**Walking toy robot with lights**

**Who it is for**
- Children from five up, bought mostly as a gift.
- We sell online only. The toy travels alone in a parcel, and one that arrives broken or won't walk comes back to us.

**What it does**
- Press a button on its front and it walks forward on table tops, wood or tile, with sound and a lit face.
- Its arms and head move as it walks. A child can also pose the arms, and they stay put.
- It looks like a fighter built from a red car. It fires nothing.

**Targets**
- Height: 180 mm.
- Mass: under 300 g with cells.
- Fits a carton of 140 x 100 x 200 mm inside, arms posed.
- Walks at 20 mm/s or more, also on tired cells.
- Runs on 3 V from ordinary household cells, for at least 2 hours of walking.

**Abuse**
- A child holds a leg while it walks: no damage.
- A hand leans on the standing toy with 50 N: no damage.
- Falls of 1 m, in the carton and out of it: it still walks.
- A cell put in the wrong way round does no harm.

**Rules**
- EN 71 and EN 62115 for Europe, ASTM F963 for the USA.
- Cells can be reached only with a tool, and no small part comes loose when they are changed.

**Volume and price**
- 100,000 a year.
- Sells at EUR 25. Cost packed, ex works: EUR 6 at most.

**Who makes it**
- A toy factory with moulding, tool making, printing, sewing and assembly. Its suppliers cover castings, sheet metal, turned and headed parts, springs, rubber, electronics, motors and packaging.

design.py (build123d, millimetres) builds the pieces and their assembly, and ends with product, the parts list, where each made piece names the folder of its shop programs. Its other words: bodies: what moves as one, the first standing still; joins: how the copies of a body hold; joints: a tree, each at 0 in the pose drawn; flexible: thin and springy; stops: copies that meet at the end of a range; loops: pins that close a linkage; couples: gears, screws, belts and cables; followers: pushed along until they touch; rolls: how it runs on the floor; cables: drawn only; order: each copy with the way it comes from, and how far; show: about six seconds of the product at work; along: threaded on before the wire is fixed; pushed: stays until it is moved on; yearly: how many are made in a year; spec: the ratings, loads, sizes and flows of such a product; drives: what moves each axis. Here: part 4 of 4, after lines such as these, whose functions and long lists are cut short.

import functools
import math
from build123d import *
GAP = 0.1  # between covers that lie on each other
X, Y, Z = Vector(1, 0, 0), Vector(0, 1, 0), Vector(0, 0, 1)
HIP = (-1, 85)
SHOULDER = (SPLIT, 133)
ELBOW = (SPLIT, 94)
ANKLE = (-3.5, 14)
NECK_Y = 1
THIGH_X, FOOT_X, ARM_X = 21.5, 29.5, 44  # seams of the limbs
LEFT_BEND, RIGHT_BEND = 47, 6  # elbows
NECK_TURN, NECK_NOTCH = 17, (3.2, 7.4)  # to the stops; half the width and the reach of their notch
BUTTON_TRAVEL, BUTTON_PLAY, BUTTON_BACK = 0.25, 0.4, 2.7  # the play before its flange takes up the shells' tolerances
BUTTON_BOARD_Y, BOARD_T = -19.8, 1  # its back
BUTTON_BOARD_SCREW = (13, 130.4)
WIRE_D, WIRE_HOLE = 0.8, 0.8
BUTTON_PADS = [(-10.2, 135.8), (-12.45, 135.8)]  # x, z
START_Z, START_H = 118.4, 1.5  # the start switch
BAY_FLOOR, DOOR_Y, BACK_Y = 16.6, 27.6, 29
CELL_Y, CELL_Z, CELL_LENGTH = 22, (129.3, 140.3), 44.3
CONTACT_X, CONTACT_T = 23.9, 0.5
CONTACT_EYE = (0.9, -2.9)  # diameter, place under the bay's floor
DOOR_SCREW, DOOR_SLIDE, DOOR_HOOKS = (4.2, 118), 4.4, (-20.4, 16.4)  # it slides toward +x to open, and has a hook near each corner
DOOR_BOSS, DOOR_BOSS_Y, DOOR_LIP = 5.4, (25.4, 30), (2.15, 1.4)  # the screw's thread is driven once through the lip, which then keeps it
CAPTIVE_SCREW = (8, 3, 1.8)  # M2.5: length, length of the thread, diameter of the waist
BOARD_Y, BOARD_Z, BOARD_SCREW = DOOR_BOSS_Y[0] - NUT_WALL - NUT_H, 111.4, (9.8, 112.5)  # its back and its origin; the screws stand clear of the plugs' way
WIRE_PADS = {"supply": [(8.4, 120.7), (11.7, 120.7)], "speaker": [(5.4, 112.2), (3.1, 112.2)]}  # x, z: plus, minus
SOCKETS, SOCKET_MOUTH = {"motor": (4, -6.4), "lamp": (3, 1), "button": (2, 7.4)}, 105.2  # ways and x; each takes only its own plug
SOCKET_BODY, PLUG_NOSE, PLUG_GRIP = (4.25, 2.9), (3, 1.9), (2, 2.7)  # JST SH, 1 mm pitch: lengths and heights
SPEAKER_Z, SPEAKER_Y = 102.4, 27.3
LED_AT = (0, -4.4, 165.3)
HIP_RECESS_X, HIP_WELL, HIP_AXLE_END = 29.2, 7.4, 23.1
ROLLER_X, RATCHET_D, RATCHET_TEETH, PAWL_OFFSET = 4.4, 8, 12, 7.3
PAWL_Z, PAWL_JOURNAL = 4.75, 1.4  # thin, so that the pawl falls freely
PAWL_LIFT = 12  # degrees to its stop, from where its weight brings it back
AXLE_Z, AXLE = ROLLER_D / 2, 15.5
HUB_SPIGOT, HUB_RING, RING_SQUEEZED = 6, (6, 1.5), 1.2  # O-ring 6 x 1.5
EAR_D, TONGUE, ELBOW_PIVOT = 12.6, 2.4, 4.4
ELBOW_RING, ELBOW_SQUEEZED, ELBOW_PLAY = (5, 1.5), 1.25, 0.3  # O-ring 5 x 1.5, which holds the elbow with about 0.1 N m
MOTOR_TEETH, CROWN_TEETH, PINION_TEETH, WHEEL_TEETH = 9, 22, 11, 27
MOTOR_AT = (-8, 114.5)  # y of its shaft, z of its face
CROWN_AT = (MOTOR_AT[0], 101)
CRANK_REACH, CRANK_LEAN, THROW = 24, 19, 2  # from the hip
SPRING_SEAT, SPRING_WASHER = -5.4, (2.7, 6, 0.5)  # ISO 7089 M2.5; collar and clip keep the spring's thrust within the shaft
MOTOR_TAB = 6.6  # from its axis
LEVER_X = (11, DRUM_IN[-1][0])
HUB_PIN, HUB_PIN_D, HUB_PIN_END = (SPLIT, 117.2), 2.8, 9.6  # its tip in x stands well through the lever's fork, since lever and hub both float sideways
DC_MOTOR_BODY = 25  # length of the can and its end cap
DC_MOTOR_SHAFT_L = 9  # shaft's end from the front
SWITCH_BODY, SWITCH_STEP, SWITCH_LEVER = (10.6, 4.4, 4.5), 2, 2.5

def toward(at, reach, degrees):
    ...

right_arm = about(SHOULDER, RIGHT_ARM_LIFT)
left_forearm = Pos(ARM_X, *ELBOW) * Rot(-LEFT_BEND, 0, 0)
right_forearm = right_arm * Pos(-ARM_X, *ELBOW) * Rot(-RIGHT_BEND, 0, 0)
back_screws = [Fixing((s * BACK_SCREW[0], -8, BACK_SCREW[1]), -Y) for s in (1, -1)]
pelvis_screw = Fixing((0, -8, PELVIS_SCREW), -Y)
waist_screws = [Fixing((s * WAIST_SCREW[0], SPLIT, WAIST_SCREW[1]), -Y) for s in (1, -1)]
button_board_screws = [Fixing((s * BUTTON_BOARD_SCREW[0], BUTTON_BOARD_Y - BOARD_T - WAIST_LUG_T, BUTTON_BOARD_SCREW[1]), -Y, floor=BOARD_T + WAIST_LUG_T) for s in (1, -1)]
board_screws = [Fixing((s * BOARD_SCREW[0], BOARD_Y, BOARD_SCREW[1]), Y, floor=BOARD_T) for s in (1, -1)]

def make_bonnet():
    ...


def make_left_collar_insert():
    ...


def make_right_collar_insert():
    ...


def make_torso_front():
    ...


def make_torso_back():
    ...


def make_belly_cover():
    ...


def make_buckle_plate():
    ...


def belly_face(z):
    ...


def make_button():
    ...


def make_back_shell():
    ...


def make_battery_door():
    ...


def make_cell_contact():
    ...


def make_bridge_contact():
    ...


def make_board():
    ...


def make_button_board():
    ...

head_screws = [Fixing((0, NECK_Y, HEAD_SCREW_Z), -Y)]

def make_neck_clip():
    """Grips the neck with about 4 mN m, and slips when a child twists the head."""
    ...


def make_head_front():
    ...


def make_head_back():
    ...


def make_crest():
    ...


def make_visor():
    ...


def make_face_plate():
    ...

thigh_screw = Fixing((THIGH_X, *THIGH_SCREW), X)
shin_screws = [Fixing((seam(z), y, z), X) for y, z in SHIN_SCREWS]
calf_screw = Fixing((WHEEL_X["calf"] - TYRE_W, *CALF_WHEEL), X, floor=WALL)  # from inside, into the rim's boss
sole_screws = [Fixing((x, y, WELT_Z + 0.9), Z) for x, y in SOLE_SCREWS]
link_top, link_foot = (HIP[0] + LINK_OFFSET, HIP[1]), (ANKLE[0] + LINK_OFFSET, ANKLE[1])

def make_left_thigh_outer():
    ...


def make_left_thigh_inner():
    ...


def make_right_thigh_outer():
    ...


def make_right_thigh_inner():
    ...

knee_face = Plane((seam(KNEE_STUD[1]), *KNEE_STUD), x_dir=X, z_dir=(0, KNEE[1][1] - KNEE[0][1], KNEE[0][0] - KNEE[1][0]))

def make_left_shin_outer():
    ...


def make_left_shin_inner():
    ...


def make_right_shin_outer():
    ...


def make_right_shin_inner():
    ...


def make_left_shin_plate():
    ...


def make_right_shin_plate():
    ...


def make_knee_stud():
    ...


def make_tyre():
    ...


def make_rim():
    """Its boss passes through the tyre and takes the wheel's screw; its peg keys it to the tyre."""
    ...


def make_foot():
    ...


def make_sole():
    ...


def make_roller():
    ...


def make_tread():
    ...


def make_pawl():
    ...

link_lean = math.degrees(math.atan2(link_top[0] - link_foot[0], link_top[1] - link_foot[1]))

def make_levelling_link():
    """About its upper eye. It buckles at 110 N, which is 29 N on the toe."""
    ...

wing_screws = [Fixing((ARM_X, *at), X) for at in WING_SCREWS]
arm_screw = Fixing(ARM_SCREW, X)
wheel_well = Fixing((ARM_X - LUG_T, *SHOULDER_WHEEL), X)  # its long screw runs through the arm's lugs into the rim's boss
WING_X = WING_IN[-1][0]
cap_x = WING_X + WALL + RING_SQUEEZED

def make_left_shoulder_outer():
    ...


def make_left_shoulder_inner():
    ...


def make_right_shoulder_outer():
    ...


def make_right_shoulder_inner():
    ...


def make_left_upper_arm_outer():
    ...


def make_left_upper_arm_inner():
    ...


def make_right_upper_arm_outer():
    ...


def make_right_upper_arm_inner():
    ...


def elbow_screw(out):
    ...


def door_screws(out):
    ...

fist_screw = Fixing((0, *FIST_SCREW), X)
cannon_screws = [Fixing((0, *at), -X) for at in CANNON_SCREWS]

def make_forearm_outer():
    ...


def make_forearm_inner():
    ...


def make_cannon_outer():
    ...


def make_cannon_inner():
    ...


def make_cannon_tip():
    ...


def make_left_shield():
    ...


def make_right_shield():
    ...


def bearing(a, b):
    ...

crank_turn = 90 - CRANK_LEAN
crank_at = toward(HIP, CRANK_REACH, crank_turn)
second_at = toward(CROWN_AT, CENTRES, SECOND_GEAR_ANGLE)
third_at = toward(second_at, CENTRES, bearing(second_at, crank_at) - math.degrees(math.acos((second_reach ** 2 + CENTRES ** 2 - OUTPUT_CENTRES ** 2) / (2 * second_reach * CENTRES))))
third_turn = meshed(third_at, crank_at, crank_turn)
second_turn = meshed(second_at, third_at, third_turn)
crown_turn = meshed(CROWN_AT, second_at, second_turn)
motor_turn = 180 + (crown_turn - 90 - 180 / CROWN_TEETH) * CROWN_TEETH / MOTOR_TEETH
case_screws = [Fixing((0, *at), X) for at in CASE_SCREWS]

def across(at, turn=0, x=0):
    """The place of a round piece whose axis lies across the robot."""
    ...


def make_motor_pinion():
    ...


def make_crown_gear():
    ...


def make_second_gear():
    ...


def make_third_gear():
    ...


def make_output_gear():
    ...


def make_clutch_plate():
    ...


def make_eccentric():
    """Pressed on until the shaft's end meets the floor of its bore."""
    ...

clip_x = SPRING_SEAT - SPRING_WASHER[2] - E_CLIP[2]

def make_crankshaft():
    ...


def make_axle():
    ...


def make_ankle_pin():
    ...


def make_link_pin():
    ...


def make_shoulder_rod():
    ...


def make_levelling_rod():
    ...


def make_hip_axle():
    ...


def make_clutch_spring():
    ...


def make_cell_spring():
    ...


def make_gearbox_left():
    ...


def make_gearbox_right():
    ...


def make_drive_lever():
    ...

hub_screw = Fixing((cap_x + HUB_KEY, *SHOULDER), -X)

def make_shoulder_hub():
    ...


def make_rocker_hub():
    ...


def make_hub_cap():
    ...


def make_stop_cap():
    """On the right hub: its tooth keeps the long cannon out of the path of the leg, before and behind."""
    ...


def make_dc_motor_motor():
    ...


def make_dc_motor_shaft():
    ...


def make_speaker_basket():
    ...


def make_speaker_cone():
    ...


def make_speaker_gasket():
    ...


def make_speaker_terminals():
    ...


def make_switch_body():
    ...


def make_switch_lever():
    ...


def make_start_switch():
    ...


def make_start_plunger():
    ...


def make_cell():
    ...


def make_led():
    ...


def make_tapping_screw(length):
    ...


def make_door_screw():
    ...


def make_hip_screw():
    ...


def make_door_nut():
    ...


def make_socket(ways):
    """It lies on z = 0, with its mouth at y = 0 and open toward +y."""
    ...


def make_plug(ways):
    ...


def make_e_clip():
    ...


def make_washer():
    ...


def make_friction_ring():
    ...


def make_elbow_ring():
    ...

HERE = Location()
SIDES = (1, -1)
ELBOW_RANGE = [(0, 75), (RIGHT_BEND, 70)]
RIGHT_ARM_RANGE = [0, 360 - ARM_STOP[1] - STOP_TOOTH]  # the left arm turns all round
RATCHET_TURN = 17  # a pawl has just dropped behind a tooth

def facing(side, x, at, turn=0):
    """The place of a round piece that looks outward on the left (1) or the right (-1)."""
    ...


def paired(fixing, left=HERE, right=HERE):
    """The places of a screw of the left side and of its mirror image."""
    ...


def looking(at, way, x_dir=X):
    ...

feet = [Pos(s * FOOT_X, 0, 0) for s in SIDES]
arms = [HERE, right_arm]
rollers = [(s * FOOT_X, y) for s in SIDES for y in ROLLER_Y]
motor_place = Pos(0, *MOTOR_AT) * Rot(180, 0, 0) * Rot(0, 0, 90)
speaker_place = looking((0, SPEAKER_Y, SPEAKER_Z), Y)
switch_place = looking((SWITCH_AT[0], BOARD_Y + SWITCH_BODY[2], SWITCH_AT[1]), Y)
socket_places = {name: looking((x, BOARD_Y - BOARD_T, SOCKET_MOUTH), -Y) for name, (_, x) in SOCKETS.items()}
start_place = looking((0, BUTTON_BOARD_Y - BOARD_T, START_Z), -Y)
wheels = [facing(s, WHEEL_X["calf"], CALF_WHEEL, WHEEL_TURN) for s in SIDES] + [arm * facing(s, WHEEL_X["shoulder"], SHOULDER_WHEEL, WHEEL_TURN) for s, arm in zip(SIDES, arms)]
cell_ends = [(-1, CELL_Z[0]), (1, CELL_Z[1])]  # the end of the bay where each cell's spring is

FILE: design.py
# Each tapping screw 2.2 x 6.5: the set that it closes, the body that carries it, and its place.
shell_screws = [
    *[(step, "torso", f.place) for step, fixings in (("gearbox", case_screws), ("button board", button_board_screws), ("board", board_screws), ("waist", waist_screws),
                                                       ("back", [*back_screws, pelvis_screw])) for f in fixings],
    *[("head", "head", f.place) for f in head_screws],
    *[("cannon", "right forearm", right_forearm * f.place) for f in cannon_screws],
    ("fist", "left forearm", left_forearm * fist_screw.place)]
for k, (s, hand, forearm_place) in enumerate(zip(SIDES, ("left", "right"), (left_forearm, right_forearm))):
    shell_screws += [
        (f"{hand} thigh", f"{hand} leg", paired(thigh_screw)[k]),
        *[(f"{hand} shin", f"{hand} leg", paired(f)[k]) for f in shin_screws],
        (f"{hand} calf wheel", f"{hand} leg", paired(calf_screw)[k]),
        *[(f"{hand} sole", f"{hand} foot", feet[k] * f.place) for f in sole_screws],
        (f"{hand} hub", f"{hand} hub", paired(hub_screw)[k]),
        *[(f"{hand} shoulder", f"{hand} arm", paired(f, *arms)[k]) for f in wing_screws],
        (f"{hand} upper arm", f"{hand} arm", paired(arm_screw, *arms)[k]),
        (f"{hand} elbow", f"{hand} forearm", forearm_place * elbow_screw(s).place),
        *[(f"{hand} shield", f"{hand} forearm", forearm_place * f.place) for f in door_screws(s)]]

if __name__ == "__main__":
    axle, tyre, rim, shell_screw, long_screw = make_axle(), make_tyre(), make_rim(), make_tapping_screw(6.5), make_tapping_screw(9.5)
    foot, sole_plate, roller, tread, pawl, link = make_foot(), make_sole(), make_roller(), make_tread(), make_pawl(), make_levelling_link()
    eccentric, lever, stud, ankle_pin, hip_screw, friction_ring = make_eccentric(), make_drive_lever(), make_knee_stud(), make_ankle_pin(), make_hip_screw(), make_friction_ring()
    cell, cell_spring, cell_contact, link_pin, elbow_ring = make_cell(), make_cell_spring(), make_cell_contact(), make_link_pin(), make_elbow_ring()
    assembly = Compound(children=[
        HERE * make_bonnet(),  # Bonnet-1
        HERE * make_left_collar_insert(),  # Left collar insert-1
        HERE * make_right_collar_insert(),  # Right collar insert-1
        HERE * make_torso_front(),  # Torso front-1
        HERE * make_torso_back(),  # Torso back-1
        HERE * make_belly_cover(),  # Belly cover-1
        HERE * make_buckle_plate(),  # Buckle plate-1
        HERE * make_button(),  # Button-1
        HERE * make_back_shell(),  # Back shell-1
        HERE * make_battery_door(),  # Battery door-1
        looking((DOOR_SCREW[0], DOOR_BOSS_Y[1], DOOR_SCREW[1]), Y) * make_door_screw(),  # Door screw-1
        looking((DOOR_SCREW[0], BOARD_Y, DOOR_SCREW[1]), Y) * make_door_nut(),  # Door nut-1
        *[looking((CONTACT_X, BAY_FLOOR, z), X, -Z) * cell_contact for z in CELL_Z],  # Cell contact
        looking((-CONTACT_X - CONTACT_T, BAY_FLOOR, sum(CELL_Z) / 2), X, -Z) * make_bridge_contact(),  # Bridge contact-1
        *[looking((s * CONTACT_X, CELL_Y, z), X * -s, Y) * cell_spring for s, z in cell_ends],  # Cell spring
        *[looking((s * (CELL_LENGTH - CONTACT_X), CELL_Y, z), X * -s, Y) * cell for s, z in cell_ends],  # Cell
        looking((0, BOARD_Y, BOARD_Z), -Y) * make_board(),  # Board-1
        socket_places["motor"] * make_socket(SOCKETS["motor"][0]),  # Motor socket-1
        socket_places["motor"] * make_plug(SOCKETS["motor"][0]),  # Motor plug-1
        socket_places["lamp"] * make_socket(SOCKETS["lamp"][0]),  # Lamp socket-1
        socket_places["lamp"] * make_plug(SOCKETS["lamp"][0]),  # Lamp plug-1
        socket_places["button"] * make_socket(SOCKETS["button"][0]),  # Button socket-1
        socket_places["button"] * make_plug(SOCKETS["button"][0]),  # Button plug-1
        looking((0, BUTTON_BOARD_Y, BUTTON_BOARD_SCREW[1]), -Y) * make_button_board(),  # Button board-1
        start_place * make_start_switch(),  # Start switch-1
        start_place * make_start_plunger(),  # Start plunger-1
        switch_place * make_switch_body(),  # Mode switch-1
        switch_place * make_switch_lever(),  # Mode slider-1
        speaker_place * make_speaker_basket(),  # Speaker basket-1
        speaker_place * make_speaker_cone(),  # Speaker cone-1
        speaker_place * make_speaker_gasket(),  # Speaker gasket-1
        speaker_place * make_speaker_terminals(),  # Speaker terminals-1
        HERE * make_head_front(),  # Head front-1
        HERE * make_head_back(),  # Head back-1
        Pos(0, NECK_Y, 0) * make_neck_clip(),  # Neck clip-1
        HERE * make_crest(),  # Crest-1
        HERE * make_visor(),  # Visor-1
        HERE * make_face_plate(),  # Face plate-1
        looking(LED_AT, -Y) * make_led(),  # LED-1
        HERE * make_gearbox_left(),  # Gearbox left-1
        HERE * make_gearbox_right(),  # Gearbox right-1
        motor_place * make_dc_motor_motor(),  # Motor-1
        motor_place * make_dc_motor_shaft(),  # Motor shaft-1
        Pos(0, MOTOR_AT[0], MOTOR_AT[1] - DC_MOTOR_SHAFT_L + 0.4) * Rot(0, 0, motor_turn) * make_motor_pinion(),  # Motor pinion-1
        across(CROWN_AT, crown_turn) * make_crown_gear(),  # Crown gear-1
        across(second_at, second_turn) * make_second_gear(),  # Second gear-1
        across(third_at, third_turn) * make_third_gear(),  # Third gear-1
        across(crank_at, crank_turn) * make_output_gear(),  # Output gear-1
        across(crank_at, crank_turn) * make_clutch_plate(),  # Clutch plate-1
        across(crank_at, 0, SPRING_SEAT) * make_clutch_spring(),  # Clutch spring-1
        across(crank_at, 0, SPRING_SEAT - SPRING_WASHER[2]) * make_washer(),  # Washer-1
        across(crank_at, 0, clip_x) * make_e_clip(),  # Clutch clip-1
        across(crank_at, crank_turn) * make_crankshaft(),  # Crankshaft-1
        *[facing(s, 0, crank_at, s * crank_turn) * eccentric for s in SIDES],  # Eccentric
        *[across(at) * axle for at in (CROWN_AT, second_at, third_at)],  # Axle
        *[across((y, AXLE_Z), 0, x) * axle for x, y in rollers],  # Axle
        *[facing(s, FOOT_X, link_foot) * link_pin for s in SIDES],  # Link pin
        across(SHOULDER) * make_shoulder_rod(),  # Shoulder rod-1
        across(link_top) * make_levelling_rod(),  # Levelling rod-1
        across(HIP) * make_hip_axle(),  # Hip axle-1
        *[across((0, 0), 0, x) * lever for x in (LEVER_X[0], -LEVER_X[1])],  # Drive lever
        facing(1, 0, SHOULDER) * make_rocker_hub(),  # Rocker hub-1
        facing(-1, 0, SHOULDER) * make_shoulder_hub(),  # Shoulder hub-1
        *[facing(s, HIP_AXLE_END, HIP) * hip_screw for s in SIDES],  # Hip screw
        facing(1, cap_x, SHOULDER) * make_hub_cap(),  # Hub cap-1
        facing(-1, cap_x, SHOULDER) * make_stop_cap(),  # Stop cap-1
        *[arm * facing(s, ARM_X - TONGUE + ELBOW_SQUEEZED / 2, ELBOW) * elbow_ring for s, arm in zip(SIDES, arms)],  # Elbow ring
        *[facing(s, cap_x - RING_SQUEEZED / 2, SHOULDER) * friction_ring for s in SIDES],  # Friction ring
        HERE * make_left_thigh_outer(),  # Left thigh outer-1
        HERE * make_left_thigh_inner(),  # Left thigh inner-1
        HERE * make_right_thigh_outer(),  # Right thigh outer-1
        HERE * make_right_thigh_inner(),  # Right thigh inner-1
        HERE * make_left_shin_outer(),  # Left shin outer-1
        HERE * make_left_shin_inner(),  # Left shin inner-1
        HERE * make_right_shin_outer(),  # Right shin outer-1
        HERE * make_right_shin_inner(),  # Right shin inner-1
        HERE * make_left_shin_plate(),  # Left shin plate-1
        HERE * make_right_shin_plate(),  # Right shin plate-1
        *[Pos((s - 1) * knee_face.origin.X, 0, 0) * knee_face.location * stud for s in SIDES],  # Knee stud
        *[Pos(s * THIGH_X, *link_top) * Rot(-link_lean, 0, 0) * Rot(0, 0, 90 - s * 90) * link for s in SIDES],  # Levelling link
        *[across(ANKLE, 0, s * FOOT_X) * ankle_pin for s in SIDES],  # Ankle pin
        *[place * foot for place in feet],  # Foot
        *[place * sole_plate for place in feet],  # Sole
        *[across((y, AXLE_Z), RATCHET_TURN, x) * roller for x, y in rollers],  # Roller
        *[across((y, AXLE_Z), 0, x) * tread for x, y in rollers],  # Tread
        *[across((y + PAWL_OFFSET, PAWL_Z), 0, x) * pawl for x, y in rollers],  # Pawl
        *[place * tyre for place in wheels],  # Tyre
        *[place * rim for place in wheels],  # Rim
        HERE * make_left_shoulder_outer(),  # Left shoulder outer-1
        HERE * make_left_shoulder_inner(),  # Left shoulder inner-1
        right_arm * make_right_shoulder_outer(),  # Right shoulder outer-1
        right_arm * make_right_shoulder_inner(),  # Right shoulder inner-1
        HERE * make_left_upper_arm_outer(),  # Left upper arm outer-1
        HERE * make_left_upper_arm_inner(),  # Left upper arm inner-1
        right_arm * make_right_upper_arm_outer(),  # Right upper arm outer-1
        right_arm * make_right_upper_arm_inner(),  # Right upper arm inner-1
        left_forearm * make_forearm_outer(),  # Forearm outer-1
        left_forearm * make_forearm_inner(),  # Forearm inner-1
        left_forearm * make_left_shield(),  # Left shield-1
        right_forearm * make_cannon_outer(),  # Cannon outer-1
        right_forearm * make_cannon_inner(),  # Cannon inner-1
        right_forearm * make_cannon_tip(),  # Cannon tip-1
        right_forearm * make_right_shield(),  # Right shield-1
        *[place * shell_screw for *_, place in shell_screws],  # Screw
        *[place * long_screw for place in paired(wheel_well, *arms)],  # Long screw
    ])


# ---------------------------------------------------------------- product

RED, GREY, DARK, PALE, SILVER, WHITE, BLACK = (f"{c} plastic" for c in ("#d9120e", "#7b7874", "#4c4846", "#9da1a6", "#cfd0d4", "#f1efe6", "#161616"))
POM, STEEL = "acetal (POM)", "cold-heading steel C10C"
GEAR_RATIO = WHEEL_TEETH / PINION_TEETH
MOTOR = "small brushed DC motor 130, 3 V to 6 V, knurled shaft"  # at 3 V: 5900 rpm free, 0.5 A and 1.7 mN m at stall
SPEAKER = "small loudspeaker 20 x 4, 32 ohm, 0.5 W"
MODE_SWITCH = "slide switch DP3T, 3 positions, 10.6 x 4.4, 2 mm travel, lever 2.5, with contacts for 0.5 A"
DOOR_SCREW_NAME = "captive pan head screw M2.5 x 8, cross recess, thread 3 long, waist 1.8"
START_SWITCH = "tactile switch 5.1 x 5.1 x 1.5, surface mount, 1.6 N"


def made(material, finish, *names):
    return {name: {"folder": name.lower().replace(" ", "_"), "material": material, "finish": finish} for name in names}


def handed(*names):
    return [f"{hand} {name}" for name in names for hand in ("Left", "Right")]


def screws_of(step=None, body=None):
    return [f"Screw-{k + 1}" for k, (s, b, _) in enumerate(shell_screws) if s == step or b == body]


def hinge(name, on, moves, at, axis=X, **more):
    return {"name": name, "type": "hinge", "on": on, "moves": moves, "at": list(at), "axis": list(axis), **more}


def put(copies, way=None, travel=30):
    return {"put": [copies] if isinstance(copies, str) else copies, **({} if way is None else {"from": list(way), "travel": travel})}


def group(name, *steps):
    return {"group": name, "steps": list(steps)}


def limb(k):
    """Bodies, joints, loops, joins and steps of assembly of the left (1) or right (2) arm and leg."""
    s, hand = SIDES[k - 1], ("left", "right")[k - 1]
    out, own, pair = X * s, lambda name: f"{hand.capitalize()} {name}-1", (2 * k - 1, 2 * k)
    hub, cap, fore = (("Rocker hub-1", "Hub cap-1", "Forearm"), ("Shoulder hub-1", "Stop cap-1", "Cannon"))[k - 1]
    elbow_place, bend = ((left_forearm, LEFT_BEND), (right_forearm, RIGHT_BEND))[k - 1]
    down = (elbow_place * Pos(-Z)).position - elbow_place.position
    bodies = {
        f"{hand} leg": [f"Drive lever-{k}", *map(own, ("thigh outer", "thigh inner", "shin outer", "shin inner", "shin plate")), f"Knee stud-{k}", f"Tyre-{k}", f"Rim-{k}", f"Ankle pin-{k}"],
        f"{hand} foot": [f"Foot-{k}", f"Sole-{k}", f"Link pin-{k}", *[f"Axle-{3 + n}" for n in pair]],
        f"{hand} link": [f"Levelling link-{k}"],
        f"{hand} hub": [hub, cap, f"Friction ring-{k}"],
        f"{hand} arm": [*map(own, ("shoulder outer", "shoulder inner", "upper arm outer", "upper arm inner")), f"Tyre-{k + 2}", f"Rim-{k + 2}", f"Long screw-{k}", f"Elbow ring-{k}"],
        f"{hand} forearm": [f"{fore} outer-1", f"{fore} inner-1", own("shield")] + ["Cannon tip-1"] * (k == 2),
        **{f"roller {n}": [f"Roller-{n}", f"Tread-{n}"] for n in pair}, **{f"pawl {n}": [f"Pawl-{n}"] for n in pair}}
    joints = [
        hinge(f"{hand} hip", "torso", f"{hand} leg", (s * THIGH_X, *HIP), range=[-5, 5]),
        hinge(f"{hand} ankle", f"{hand} leg", f"{hand} foot", (s * FOOT_X, *ANKLE), range=[-5, 5]),
        hinge(f"{hand} link", "torso", f"{hand} link", (s * THIGH_X, *link_top), range=[-5, 5]),
        hinge(f"{hand} shoulder", "torso", f"{hand} hub", (s * 20, *SHOULDER), range=[-10.5, 10.5]),
        hinge(f"{hand} arm pose", f"{hand} hub", f"{hand} arm", (s * WING_X, *SHOULDER), -X, holds_by=[f"Friction ring-{k}", own("shoulder inner")], **({}, {"range": RIGHT_ARM_RANGE})[k - 1]),
        hinge(f"{hand} elbow", f"{hand} arm", f"{hand} forearm", elbow_place.position, -X, range=[end - bend for end in ELBOW_RANGE[k - 1]], after={f"{hand} arm pose": 40},
              holds_by=[f"Elbow ring-{k}", f"{fore} inner-1"]),
        *[hinge(f"roller {n}", f"{hand} foot", f"roller {n}", (*rollers[n - 1], AXLE_Z)) for n in pair],
        *[hinge(f"pawl {n}", f"{hand} foot", f"pawl {n}", (rollers[n - 1][0], rollers[n - 1][1] + PAWL_OFFSET, PAWL_Z), range=[-PAWL_LIFT, 2]) for n in pair]]
    loops = [
        {"between": [f"{hand} leg", "crank"], "type": "slot", "at": [s * 12, *toward(crank_at, s * THROW, crank_turn)], "axis": list(X), "along": [0, *toward((0, 0), 1, crank_turn)]},
        {"between": [f"{hand} leg", f"{hand} hub"], "type": "slot", "at": [s * 12, *HUB_PIN], "axis": list(X), "along": [0, *toward((0, 0), 1, bearing(HIP, HUB_PIN))]},
        {"between": [f"{hand} link", f"{hand} foot"], "at": [s * FOOT_X, *link_foot], "axis": list(X)}]
    joins = [[f"Eccentric-{k}", "Crankshaft-1", "press"], [f"Link pin-{k}", f"Foot-{k}", "press"],
             *[[rod, f"Gearbox {hand}-1", "press"] for rod in ("Hip axle-1", "Levelling rod-1")],
             [own("collar insert"), "Bonnet-1", "glue"], [own("shin plate"), own("shin outer"), "glue"], [own("shin plate"), own("shin inner"), "glue"],
             *[[f"Tread-{n}", f"Roller-{n}", "press"] for n in pair]]
    steps = [
        *[group(f"roller {n}", put(f"Roller-{n}"), put(f"Tread-{n}", -X, 10), put(f"Axle-{3 + n}", X, 16)) for n in pair],
        group(f"{hand} foot", put(f"Foot-{k}"), put([f"Pawl-{n}" for n in pair], -Z, 10), put([f"@roller {n}" for n in pair], -Z, 12), put(f"Sole-{k}", -Z, 10), put(screws_of(f"{hand} sole"), -Z, 10),
              put(f"Levelling link-{k}", Z, 10), put(f"Link pin-{k}", out, 22), put(f"Ankle pin-{k}", out, 24)),
        group(f"{hand} calf", put(own("shin outer")), put(f"Tyre-{k}", out, 16), put(f"Rim-{k}", out, 14), put(screws_of(f"{hand} calf wheel"), -out, 16)),
        group(f"{hand} leg", put(f"@{hand} foot"), put(own("thigh outer"), out), put(own("thigh inner"), -out), put(screws_of(f"{hand} thigh"), -out, 16),
              put(f"@{hand} calf", out), put(f"Knee stud-{k}", -out), put(own("shin inner"), -out), put(screws_of(f"{hand} shin"), -out, 22), put(own("shin plate"), -Y, 15)),
        group(f"{hand} upper arm", put(own("upper arm outer")), put(own("upper arm inner"), -out, 12), put(screws_of(f"{hand} upper arm"), -out, 10)),
        group(f"{hand} shoulder", put(own("shoulder inner")), put(hub, -out, 6), put(f"Friction ring-{k}", out, 16), put(cap, out, 16), put(screws_of(f"{hand} hub"), out, 20)),
        group(f"{hand} arm", put(f"{fore} outer-1"), put(own("shield"), out, 10), put(screws_of(f"{hand} shield"), -out, 16), put(f"@{hand} upper arm", -out, 20), put(f"Elbow ring-{k}", -out, 12),
              put(f"{fore} inner-1", -out, 16), put(screws_of(f"{hand} elbow") + screws_of(("fist", "cannon")[k - 1]), -out, 16), *[put("Cannon tip-1", down, 8)] * (k == 2),
              put(f"@{hand} shoulder", -out, 20), put(own("shoulder outer"), out, 20), put(screws_of(f"{hand} shoulder"), -out, 22), put(f"Tyre-{k + 2}", out, 22), put(f"Rim-{k + 2}", out, 14),
              put(f"Long screw-{k}", -out, 16))]  # the hub is turned aside for the driver
    fitting = [put(f"Drive lever-{k}", out, 20), put(f"@{hand} leg", out, 40), put(f"Hip screw-{k}", out, 16), put(f"@{hand} arm", out, 45)]
    return {"bodies": bodies, "joints": joints, "loops": loops, "joins": joins, "steps": steps, "fitting": fitting}


def wire(colour, *points):
    """Through (place, direction) on the torso, or (place, direction, body)."""
    return {"d": WIRE_D, "finish": f"{colour} plastic", "through": [[body[0] if body else "torso", list(at), list(way)] for at, way, *body in points]}


def to_plug(name, k):
    """From the top of the gearbox, once round the trough for slack, over the waist and down to way k of that plug."""
    ways, x = SOCKETS[name]
    hand, layer = {"motor": (-1, 14.6), "lamp": (1, 13.7), "button": (1, 12.8)}[name]
    r, way = LOOP_R[(k + (hand > 0)) % 2], x + k - (ways - 1) / 2
    loop = [((hand * r * math.cos(t), layer, LOOP_Z - r * math.sin(t)), (-hand * math.sin(t), 0, -math.cos(t))) for t in (n * math.pi / 2 for n in range(5))]
    lane = {"motor": -5.6, "lamp": 1.4, "button": 4.4}[name] + k - 0.5
    return [*loop, (((hand * r + lane) / 2, 14.2, 124.4), (0, 0.1, -1)), ((lane, *OVER_WAIST), (0, 1, -0.5)), ((lane, 18.9, 116), -Z), ((lane, 19, 112), -Z),
            ((way, BOARD_Y - BOARD_T - SOCKET_BODY[1] / 2, SOCKET_MOUTH + PLUG_GRIP[0]), -Z)]


def motor_wire(k, colour):
    x, tab = -4.2 + k, MOTOR_AT[0] + (2 * k - 1) * MOTOR_TAB
    return wire(colour, ((-1, tab, motor_tab_z), -X), ((x, tab + 3, motor_tab_z), Y), ((x, 7.6, 141.8), (-0.1, 1, -0.2)), ((x - 1.2, 12.6, 138.6), (-0.2, 0.8, -1)), *to_plug("motor", k))


def lamp_wire(k, colour):
    x = 2.5 * k - 1.25
    return wire(colour, ((x, LED_AT[1] + 4, LED_AT[2]), (0, 1, -0.2), "head"), ((x, 3.6, 161), (0, 0.05, -1), "head"), *[((x * 0.6, NECK_Y, z), -Z, "head") for z in (151.6, 149)],
                ((x * 0.6, 4.4, 143), (0.1, 1, -0.15)), ((2.8 + k, 11.6, 140.4), (0.4, 0.8, -0.8)), *to_plug("lamp", k))


def button_wire(k, colour):
    x, z = BUTTON_PADS[1 - k]
    return wire(colour, ((x, BUTTON_BOARD_Y, z), Y), ((x + 0.4, -16, 139.4), (0.2, 0.3, 1)), ((-7 + k, -10, 141.5), (0.1, 1, 0)), ((-7 + k, 4.6, 141.5), Y),
                ((-2, 9.6 - k * 0.9, 140.2), (1, 0.3, -0.2)), ((3.2 + k * 0.6, 11.4, 138), (0.8, 0.4, -0.8)), *to_plug("button", k))


def supply_wire(k, colour, *points):
    x, z = WIRE_PADS["supply"][k]
    return wire(colour, *points, ((x + 1.6, 17, z), (-1, 1, -0.1)), ((x, BOARD_Y - BOARD_T, z), Y))


def speaker_wire(k):
    x, z = WIRE_PADS["speaker"][k]
    return wire("white", ((1 - 2 * k, SPEAKER_Y - 3.8, SPEAKER_Z + 6.2), (1, 0.1, 0.5)), ((x - 1.4, BOARD_Y + 1.7, z - 1.8), (0.8, 0, 1)), ((x, BOARD_Y, z), (0.3, -1, 0.4)))


OVER_WAIST = (17.2, 120.5)  # y, z where the wires pass into the back
LOOP_Z, LOOP_R = 132.6, (5.2, 6.1)  # 35 mm of slack, so that the plugs go in with the back held open
tab_x, tab_y, motor_tab_z = CONTACT_X - WIRE_D / 2, BAY_FLOOR + CONTACT_EYE[1], MOTOR_AT[1] + DC_MOTOR_BODY + 2.4
sockets, plugs = ([f"{name.capitalize()} {part}-1" for name in SOCKETS] for part in ("socket", "plug"))
limbs = [limb(1), limb(2)]

bodies = {
    "torso": ["Bonnet-1"], "rotor": ["Motor shaft-1", "Motor pinion-1"], "crown": ["Crown gear-1"], "second gear": ["Second gear-1"], "third gear": ["Third gear-1"],
    # The output gear is loose on the shaft, and the clutch plate slides on it; they turn with it until the clutch slips
    "crank": ["Crankshaft-1", "Output gear-1", "Clutch plate-1", "Clutch spring-1", "Washer-1", "Clutch clip-1", "Eccentric-1", "Eccentric-2"],
    "head": ["Head front-1", "Head back-1", "Crest-1", "Visor-1", "Face plate-1", "LED-1", "Neck clip-1"],
    "button": ["Button-1", "Start plunger-1"], "slider": ["Mode slider-1"], **limbs[0]["bodies"], **limbs[1]["bodies"]}


def of_limbs(what):
    return limbs[0][what] + limbs[1][what]


product = {
    "name": "Walking toy robot with lights, 180 mm",
    "yearly": 100000,
    "pieces": {
        **made("ABS", RED, "Bonnet", "Belly cover", "Back shell", "Battery door", "Head front", "Head back", "Cannon outer", "Cannon inner", *handed("shin outer", "shin inner", "shoulder outer", "shoulder inner", "shield")),
        **made("ABS", GREY, "Foot", "Sole", "Knee stud", "Forearm outer", "Forearm inner", *handed("thigh outer", "thigh inner", "upper arm outer", "upper arm inner", "shin plate")),
        **made("ABS", "#625e5a plastic", "Torso front", "Torso back"),
        **made("ABS", DARK, "Buckle plate", *handed("collar insert")),
        **made("ABS", PALE, "Button", "Face plate"),
        **made("ABS", SILVER, "Crest", "Cannon tip", "Rim"),
        **made("ABS", BLACK, "Tyre", "Gearbox left", "Gearbox right"),
        **made("PC", "#0c2e16 clear plastic", "Visor"),
        **made(POM, WHITE, "Motor pinion", "Crown gear", "Second gear", "Third gear", "Output gear", "Clutch plate", "Shoulder hub", "Rocker hub", "Hub cap", "Stop cap", "Roller", "Pawl"),
        "Neck clip": {"folder": "neck_clip", "material": POM, "finish": WHITE, "flexible": True},
        **made(POM, BLACK, "Eccentric", "Drive lever", "Levelling link"),
        **made("rubber NR", "black rubber", "Tread"),
        **made(STEEL, "nickel", "Axle", "Ankle pin", "Link pin", "Shoulder rod", "Levelling rod", "Hip axle", "Crankshaft"),
        **made("brass C260", "nickel", "Cell contact", "Bridge contact"),
        **made("stainless steel 304", "stainless steel", "Clutch spring"),
        **made("spring steel", "nickel", "Cell spring"),
        **made("FR4", "green", "Board", "Button board"),
        **{f"{name.capitalize()} socket": {"bought": f"socket JST SM0{ways}B-SRSS-TB, {ways} ways, 1 A", "material": "pa6", "finish": WHITE, "grams": 0.03 * ways} for name, (ways, _) in SOCKETS.items()},
        **{f"{name.capitalize()} plug": {"bought": f"keyed plug JST SHR-0{ways}V-S-B with crimped contacts, 1 A", "material": "pa6", "finish": WHITE, "grams": 0.02 * ways} for name, (ways, _) in SOCKETS.items()},
        "Motor": {"bought": MOTOR, "material": "steel", "finish": "zinc steel", "grams": 16.6},
        "Motor shaft": {"bought": MOTOR, "material": "steel", "finish": "steel", "grams": 0.27},
        "Speaker basket": {"bought": SPEAKER, "material": "zinc steel", "finish": "zinc steel", "grams": 2.4},
        "Speaker cone": {"bought": SPEAKER, "material": "paper or polyester film", "finish": "black", "grams": 0.08, "flexible": True},
        "Speaker gasket": {"bought": SPEAKER, "material": "grey board", "finish": "grey", "grams": 0.04},
        "Speaker terminals": {"bought": SPEAKER, "material": "epoxy board with solder pads", "finish": "green", "grams": 0.01},
        "Mode switch": {"bought": MODE_SWITCH, "material": "zinc steel", "finish": "zinc steel", "grams": 0.46},
        "Mode slider": {"bought": MODE_SWITCH, "material": "pom", "finish": "black plastic", "grams": 0.04},
        "Start switch": {"bought": START_SWITCH, "material": "pa6", "finish": "zinc steel", "grams": 0.08},
        "Start plunger": {"bought": START_SWITCH, "material": "brass", "finish": "brass", "grams": 0.02},
        "LED": {"bought": "LED 3"}, "Cell": {"bought": "CELL AAA"}, "Friction ring": {"bought": "ORING 6x1.5"}, "Elbow ring": {"bought": "ORING 5x1.5"},
        "Washer": {"bought": "ISO7089 M2.5"}, "Hip screw": {"bought": "ISO7045 M2.5x5"}, "Door nut": {"bought": "ISO4032 M2.5"},
        "Clutch clip": {"bought": "E-clip JIS B 2805, size 2, for a shaft of 2.5", "material": "spring steel", "finish": "blackened steel", "grams": 0.04, "flexible": True},
        "Screw": {"bought": "TAPPING 2.2x6.5"}, "Long screw": {"bought": "TAPPING 2.2x9.5"},
        "Door screw": {"bought": DOOR_SCREW_NAME, "material": "steel", "finish": "nickel", "grams": 0.45,
                       "threads": [{"male": True, "d": 2.5, "pitch": 0.45, "from": [0, 0, CAPTIVE_SCREW[1] - CAPTIVE_SCREW[0]], "to": [0, 0, -CAPTIVE_SCREW[0]]}]}},
    "bodies": {name: copies + screws_of(body=name) for name, copies in bodies.items()},
    "joins": [
        ["Motor pinion-1", "Motor shaft-1", "press"], ["Clutch clip-1", "Crankshaft-1", "snap"], ["Buckle plate-1", "Belly cover-1", "glue"], ["Belly cover-1", "Torso front-1", "glue"],
        *[[socket, "Board-1", "solder"] for socket in sockets], *[[plug, socket, "press"] for plug, socket in zip(plugs, sockets)],
        *[[trim, "Head front-1", "glue"] for trim in ("Visor-1", "Face plate-1", "LED-1", "Crest-1")],
        ["Neck clip-1", "Head front-1", "clamp"],  # it springs round both halves of the neck, and slips under a hand; walking brings the head back between its stops
        ["Cannon tip-1", "Cannon outer-1", "glue"], ["Cannon tip-1", "Cannon inner-1", "glue"],
        *[[contact, "Back shell-1", "press"] for contact in ("Cell contact-1", "Cell contact-2", "Bridge contact-1")],
        ["Cell spring-1", "Bridge contact-1", "solder"], ["Cell spring-2", "Cell contact-2", "solder"], ["Start switch-1", "Button board-1", "solder"],
        ["Mode switch-1", "Board-1", "solder"], ["Speaker gasket-1", "Back shell-1", "glue"], *of_limbs("joins")],
    "joints": [
        hinge("crank", "torso", "crank", (0, *crank_at)), hinge("third gear", "torso", "third gear", (0, *third_at)), hinge("second gear", "torso", "second gear", (0, *second_at)),
        hinge("crown", "torso", "crown", (0, *CROWN_AT)), hinge("rotor", "torso", "rotor", (0, *MOTOR_AT), Z),
        hinge("neck", "torso", "head", (0, NECK_Y, 149), Z, range=[-NECK_TURN, NECK_TURN]),
        {"name": "start", "type": "slide", "on": "torso", "moves": "button", "at": [0, belly_face(START_Z), START_Z], "axis": list(Y), "range": [0, BUTTON_TRAVEL]},
        {"name": "mode", "type": "slide", "on": "torso", "moves": "slider", "at": list(switch_place.position), "axis": list(X), "range": [-SWITCH_STEP, SWITCH_STEP]},
        *of_limbs("joints")],
    "loops": of_limbs("loops"),
    "stops": [{"joint": "left elbow", "at": -LEFT_BEND, "between": ["Forearm inner-1", "Left upper arm inner-1"]},
              {"joint": "right elbow", "at": 0, "between": ["Cannon inner-1", "Right upper arm inner-1"]},
              *[{"joint": "right arm pose", "at": end, "between": ["Right shoulder inner-1", "Stop cap-1"]} for end in RIGHT_ARM_RANGE],
              *[{"joint": f"pawl {n}", "at": -PAWL_LIFT, "between": [f"Pawl-{n}", f"Foot-{(n + 1) // 2}"]} for n in (1, 2, 3, 4)],
              *[{"joint": "neck", "at": s * NECK_TURN, "between": ["Head back-1", "Back shell-1"]} for s in SIDES]],
    "couples": [
        {"follows": "third gear", "drive": "crank", "ratio": -GEAR_RATIO, "between": ["Third gear-1", "Output gear-1"]},
        {"follows": "second gear", "drive": "third gear", "ratio": -GEAR_RATIO, "between": ["Second gear-1", "Third gear-1"]},
        {"follows": "crown", "drive": "second gear", "ratio": -GEAR_RATIO, "between": ["Crown gear-1", "Second gear-1"]},
        {"follows": "rotor", "drive": "crown", "ratio": CROWN_TEETH / MOTOR_TEETH, "between": ["Motor pinion-1", "Crown gear-1"]}],
    "followers": [{"joint": "neck", "between": ["Neck clip-1", "Rocker hub-1"], "pushed": True},
                  *[{"joint": f"pawl {n}", "between": [f"Pawl-{n}", f"Roller-{n}"], "toward": 1} for n in (1, 2, 3, 4)]],
    "rolls": {"along": list(-Y), "wheels": [[f"roller {n}", f"Tread-{n}"] for n in (1, 2, 3, 4)]},
    # 36 : 1 at 65 % gives 0.012 N m at 115 rpm, and would stall at 0.04 N m; the clutch slips before that. Walking asks 0.004 N m, at about 140 rpm and, with 2 mm of play at each foot, 34 mm a second.
    "drives": [{"joint": "crank", "by": ["Motor-1", "Motor shaft-1"], "rated": 0.012, "peak": 0.026, "speed": 690}],
    # One rail: 3 V from two AAA cells, 0.23 A walking and 0.45 A with the clutch slipping; the wires are 0.08 mm2 and bear 1 A.
    # Two short leads in the back take it to J1; plus passes the resetting fuse F1 at once, and then one pole of the mode switch SW1, which is the stop and is off in its middle.
    # The other pole tells U1.6 of the demonstration. U1 (1.6 V at least) has its own rail behind D2 and C2: 1.8 V while the motor starts on cells that are down to 2.4 V.
    # Motor: Q1 on U1.7, by the plug of 4 ways in J2. Visor lamp: R3 on U1.2, by the plug of 3 ways in J3 and through the neck, where the head's halves grip its wires.
    # Start switch: on U1.4, by the plug of 2 ways in J4; it carries 30 uA. Speaker: Q2 on U1.3, by two short leads from LS1.
    "cables": [
        supply_wire(0, "red", ((tab_x, tab_y, CELL_Z[0]), (-0.3, 0, -1)), ((18, 13.4, 123.6), (-1, 0, -0.5))),
        supply_wire(1, "black", ((tab_x, tab_y, CELL_Z[1]), (-0.4, 0, -1)), ((21.6, 14.4, 134), (-0.1, 0.1, -1)), ((20.4, 14.6, 124.6), (-0.4, 0, -1)), ((16.6, 14.8, 121.2), (-1, 0.3, -0.3))),
        motor_wire(0, "red"), motor_wire(1, "blue"), lamp_wire(0, "green"), lamp_wire(1, "black"), button_wire(0, "yellow"), button_wire(1, "yellow"), speaker_wire(0), speaker_wire(1)],
    "order": [
        group("motor", put(["Motor-1", "Motor shaft-1"]), put("Motor pinion-1", -Z, 8)),
        group("clutch", put("Crankshaft-1"), put("Output gear-1", -X, 18), put("Clutch plate-1", -X, 16), put("Clutch spring-1", -X, 14), put("Washer-1", -X, 8), put("Clutch clip-1", -Y, 6)),
        group("gearbox", put("Gearbox right-1"), put(["Axle-1", "Axle-2", "Axle-3"], X, 18), put("Crown gear-1", X, 18), put("@motor", X, 18), put("Second gear-1", X, 18),
              put("Eccentric-2", -X, 8), put("@clutch", X, 24), put("Third gear-1", X, 18), put("Gearbox left-1", X, 16), put(screws_of("gearbox"), -X, 16), put("Eccentric-1", X, 8),
              put(["Shoulder rod-1", "Levelling rod-1", "Hip axle-1"], X, 40)),
        *of_limbs("steps"),
        group("head", put("Head front-1"), put("LED-1", Y, 14), put("Visor-1", -Y, 10), put("Face plate-1", -Y, 10), put("Head back-1", Y, 12), put(screws_of("head"), Y, 20),
              put("Crest-1", Z, 14), put("Neck clip-1", X, 14)),
        group("belly", put("Belly cover-1"), put("Buckle plate-1", -Y, 6), put("Button-1", Y, 35), put("Torso front-1", Y, 32)),
        group("button board", put("Button board-1"), put(["Start switch-1", "Start plunger-1"], -Y, 5)),
        group("board", put("Board-1"), put(sockets, -Y, 5), put(["Mode switch-1", "Mode slider-1"], Y, 5)),
        group("front", put("Bonnet-1"), put(["Left collar insert-1", "Right collar insert-1"], -Y, 10), put("@belly", Y, 35), put("@button board", Y, 30), put(screws_of("button board"), Y, 30)),
        group("bridge", put("Bridge contact-1"), put("Cell spring-1", X, 6)),
        group("minus contact", put("Cell contact-2"), put("Cell spring-2", -X, 6)),
        group("back", put("Back shell-1"), put("Door nut-1", -Y, 24),
              {"put": ["Speaker basket-1", "Speaker cone-1", "Speaker gasket-1", "Speaker terminals-1"], "path": [[0, -6, 0], [0, 0, 6], [0, -22, 0]]},
              put(["@bridge", "@minus contact", "Cell contact-1"], Y, 18), put("@board", -Y, 28), put(screws_of("board"), -Y, 28),
              {"put": plugs, "path": [[0, 0, PLUG_NOSE[0] + GAP], [0, -20, 0]]}),  # with the back held open behind the closed front
        put("@gearbox"), *of_limbs("fitting"), put("@head", Z, 10), put("@front", -Y, 60), put("Torso back-1", Y, 30), put(screws_of("waist"), Y, 24),
        put("@back", Y, 50), put(screws_of("back"), Y, 44), put(["Cell-1", "Cell-2"], Y, 14),
        {"put": ["Battery door-1"], "path": [[DOOR_SLIDE, 0, 0], [0, 8, 0]]}, put("Door screw-1", Y, 10)],
    "show": [
        {"move": {"mode": -SWITCH_STEP}, "seconds": 0.3}, {"move": {"start": BUTTON_TRAVEL}, "seconds": 0.3}, {"move": {"start": 0}, "light": True, "seconds": 0.3},
        {"move": {"crank": 1440, "roll": 96}, "seconds": 3.6, "steady": True},
        {"move": {"right arm pose": 30, "right elbow": 45, "left elbow": 20}, "seconds": 1.2},
        {"move": {"crank": 1800, "roll": 120}, "seconds": 0.9, "steady": True}],
    "spec": {"size": [None, None, 180], "grams": 240, "volts": 3, "watts": 0.7},
}
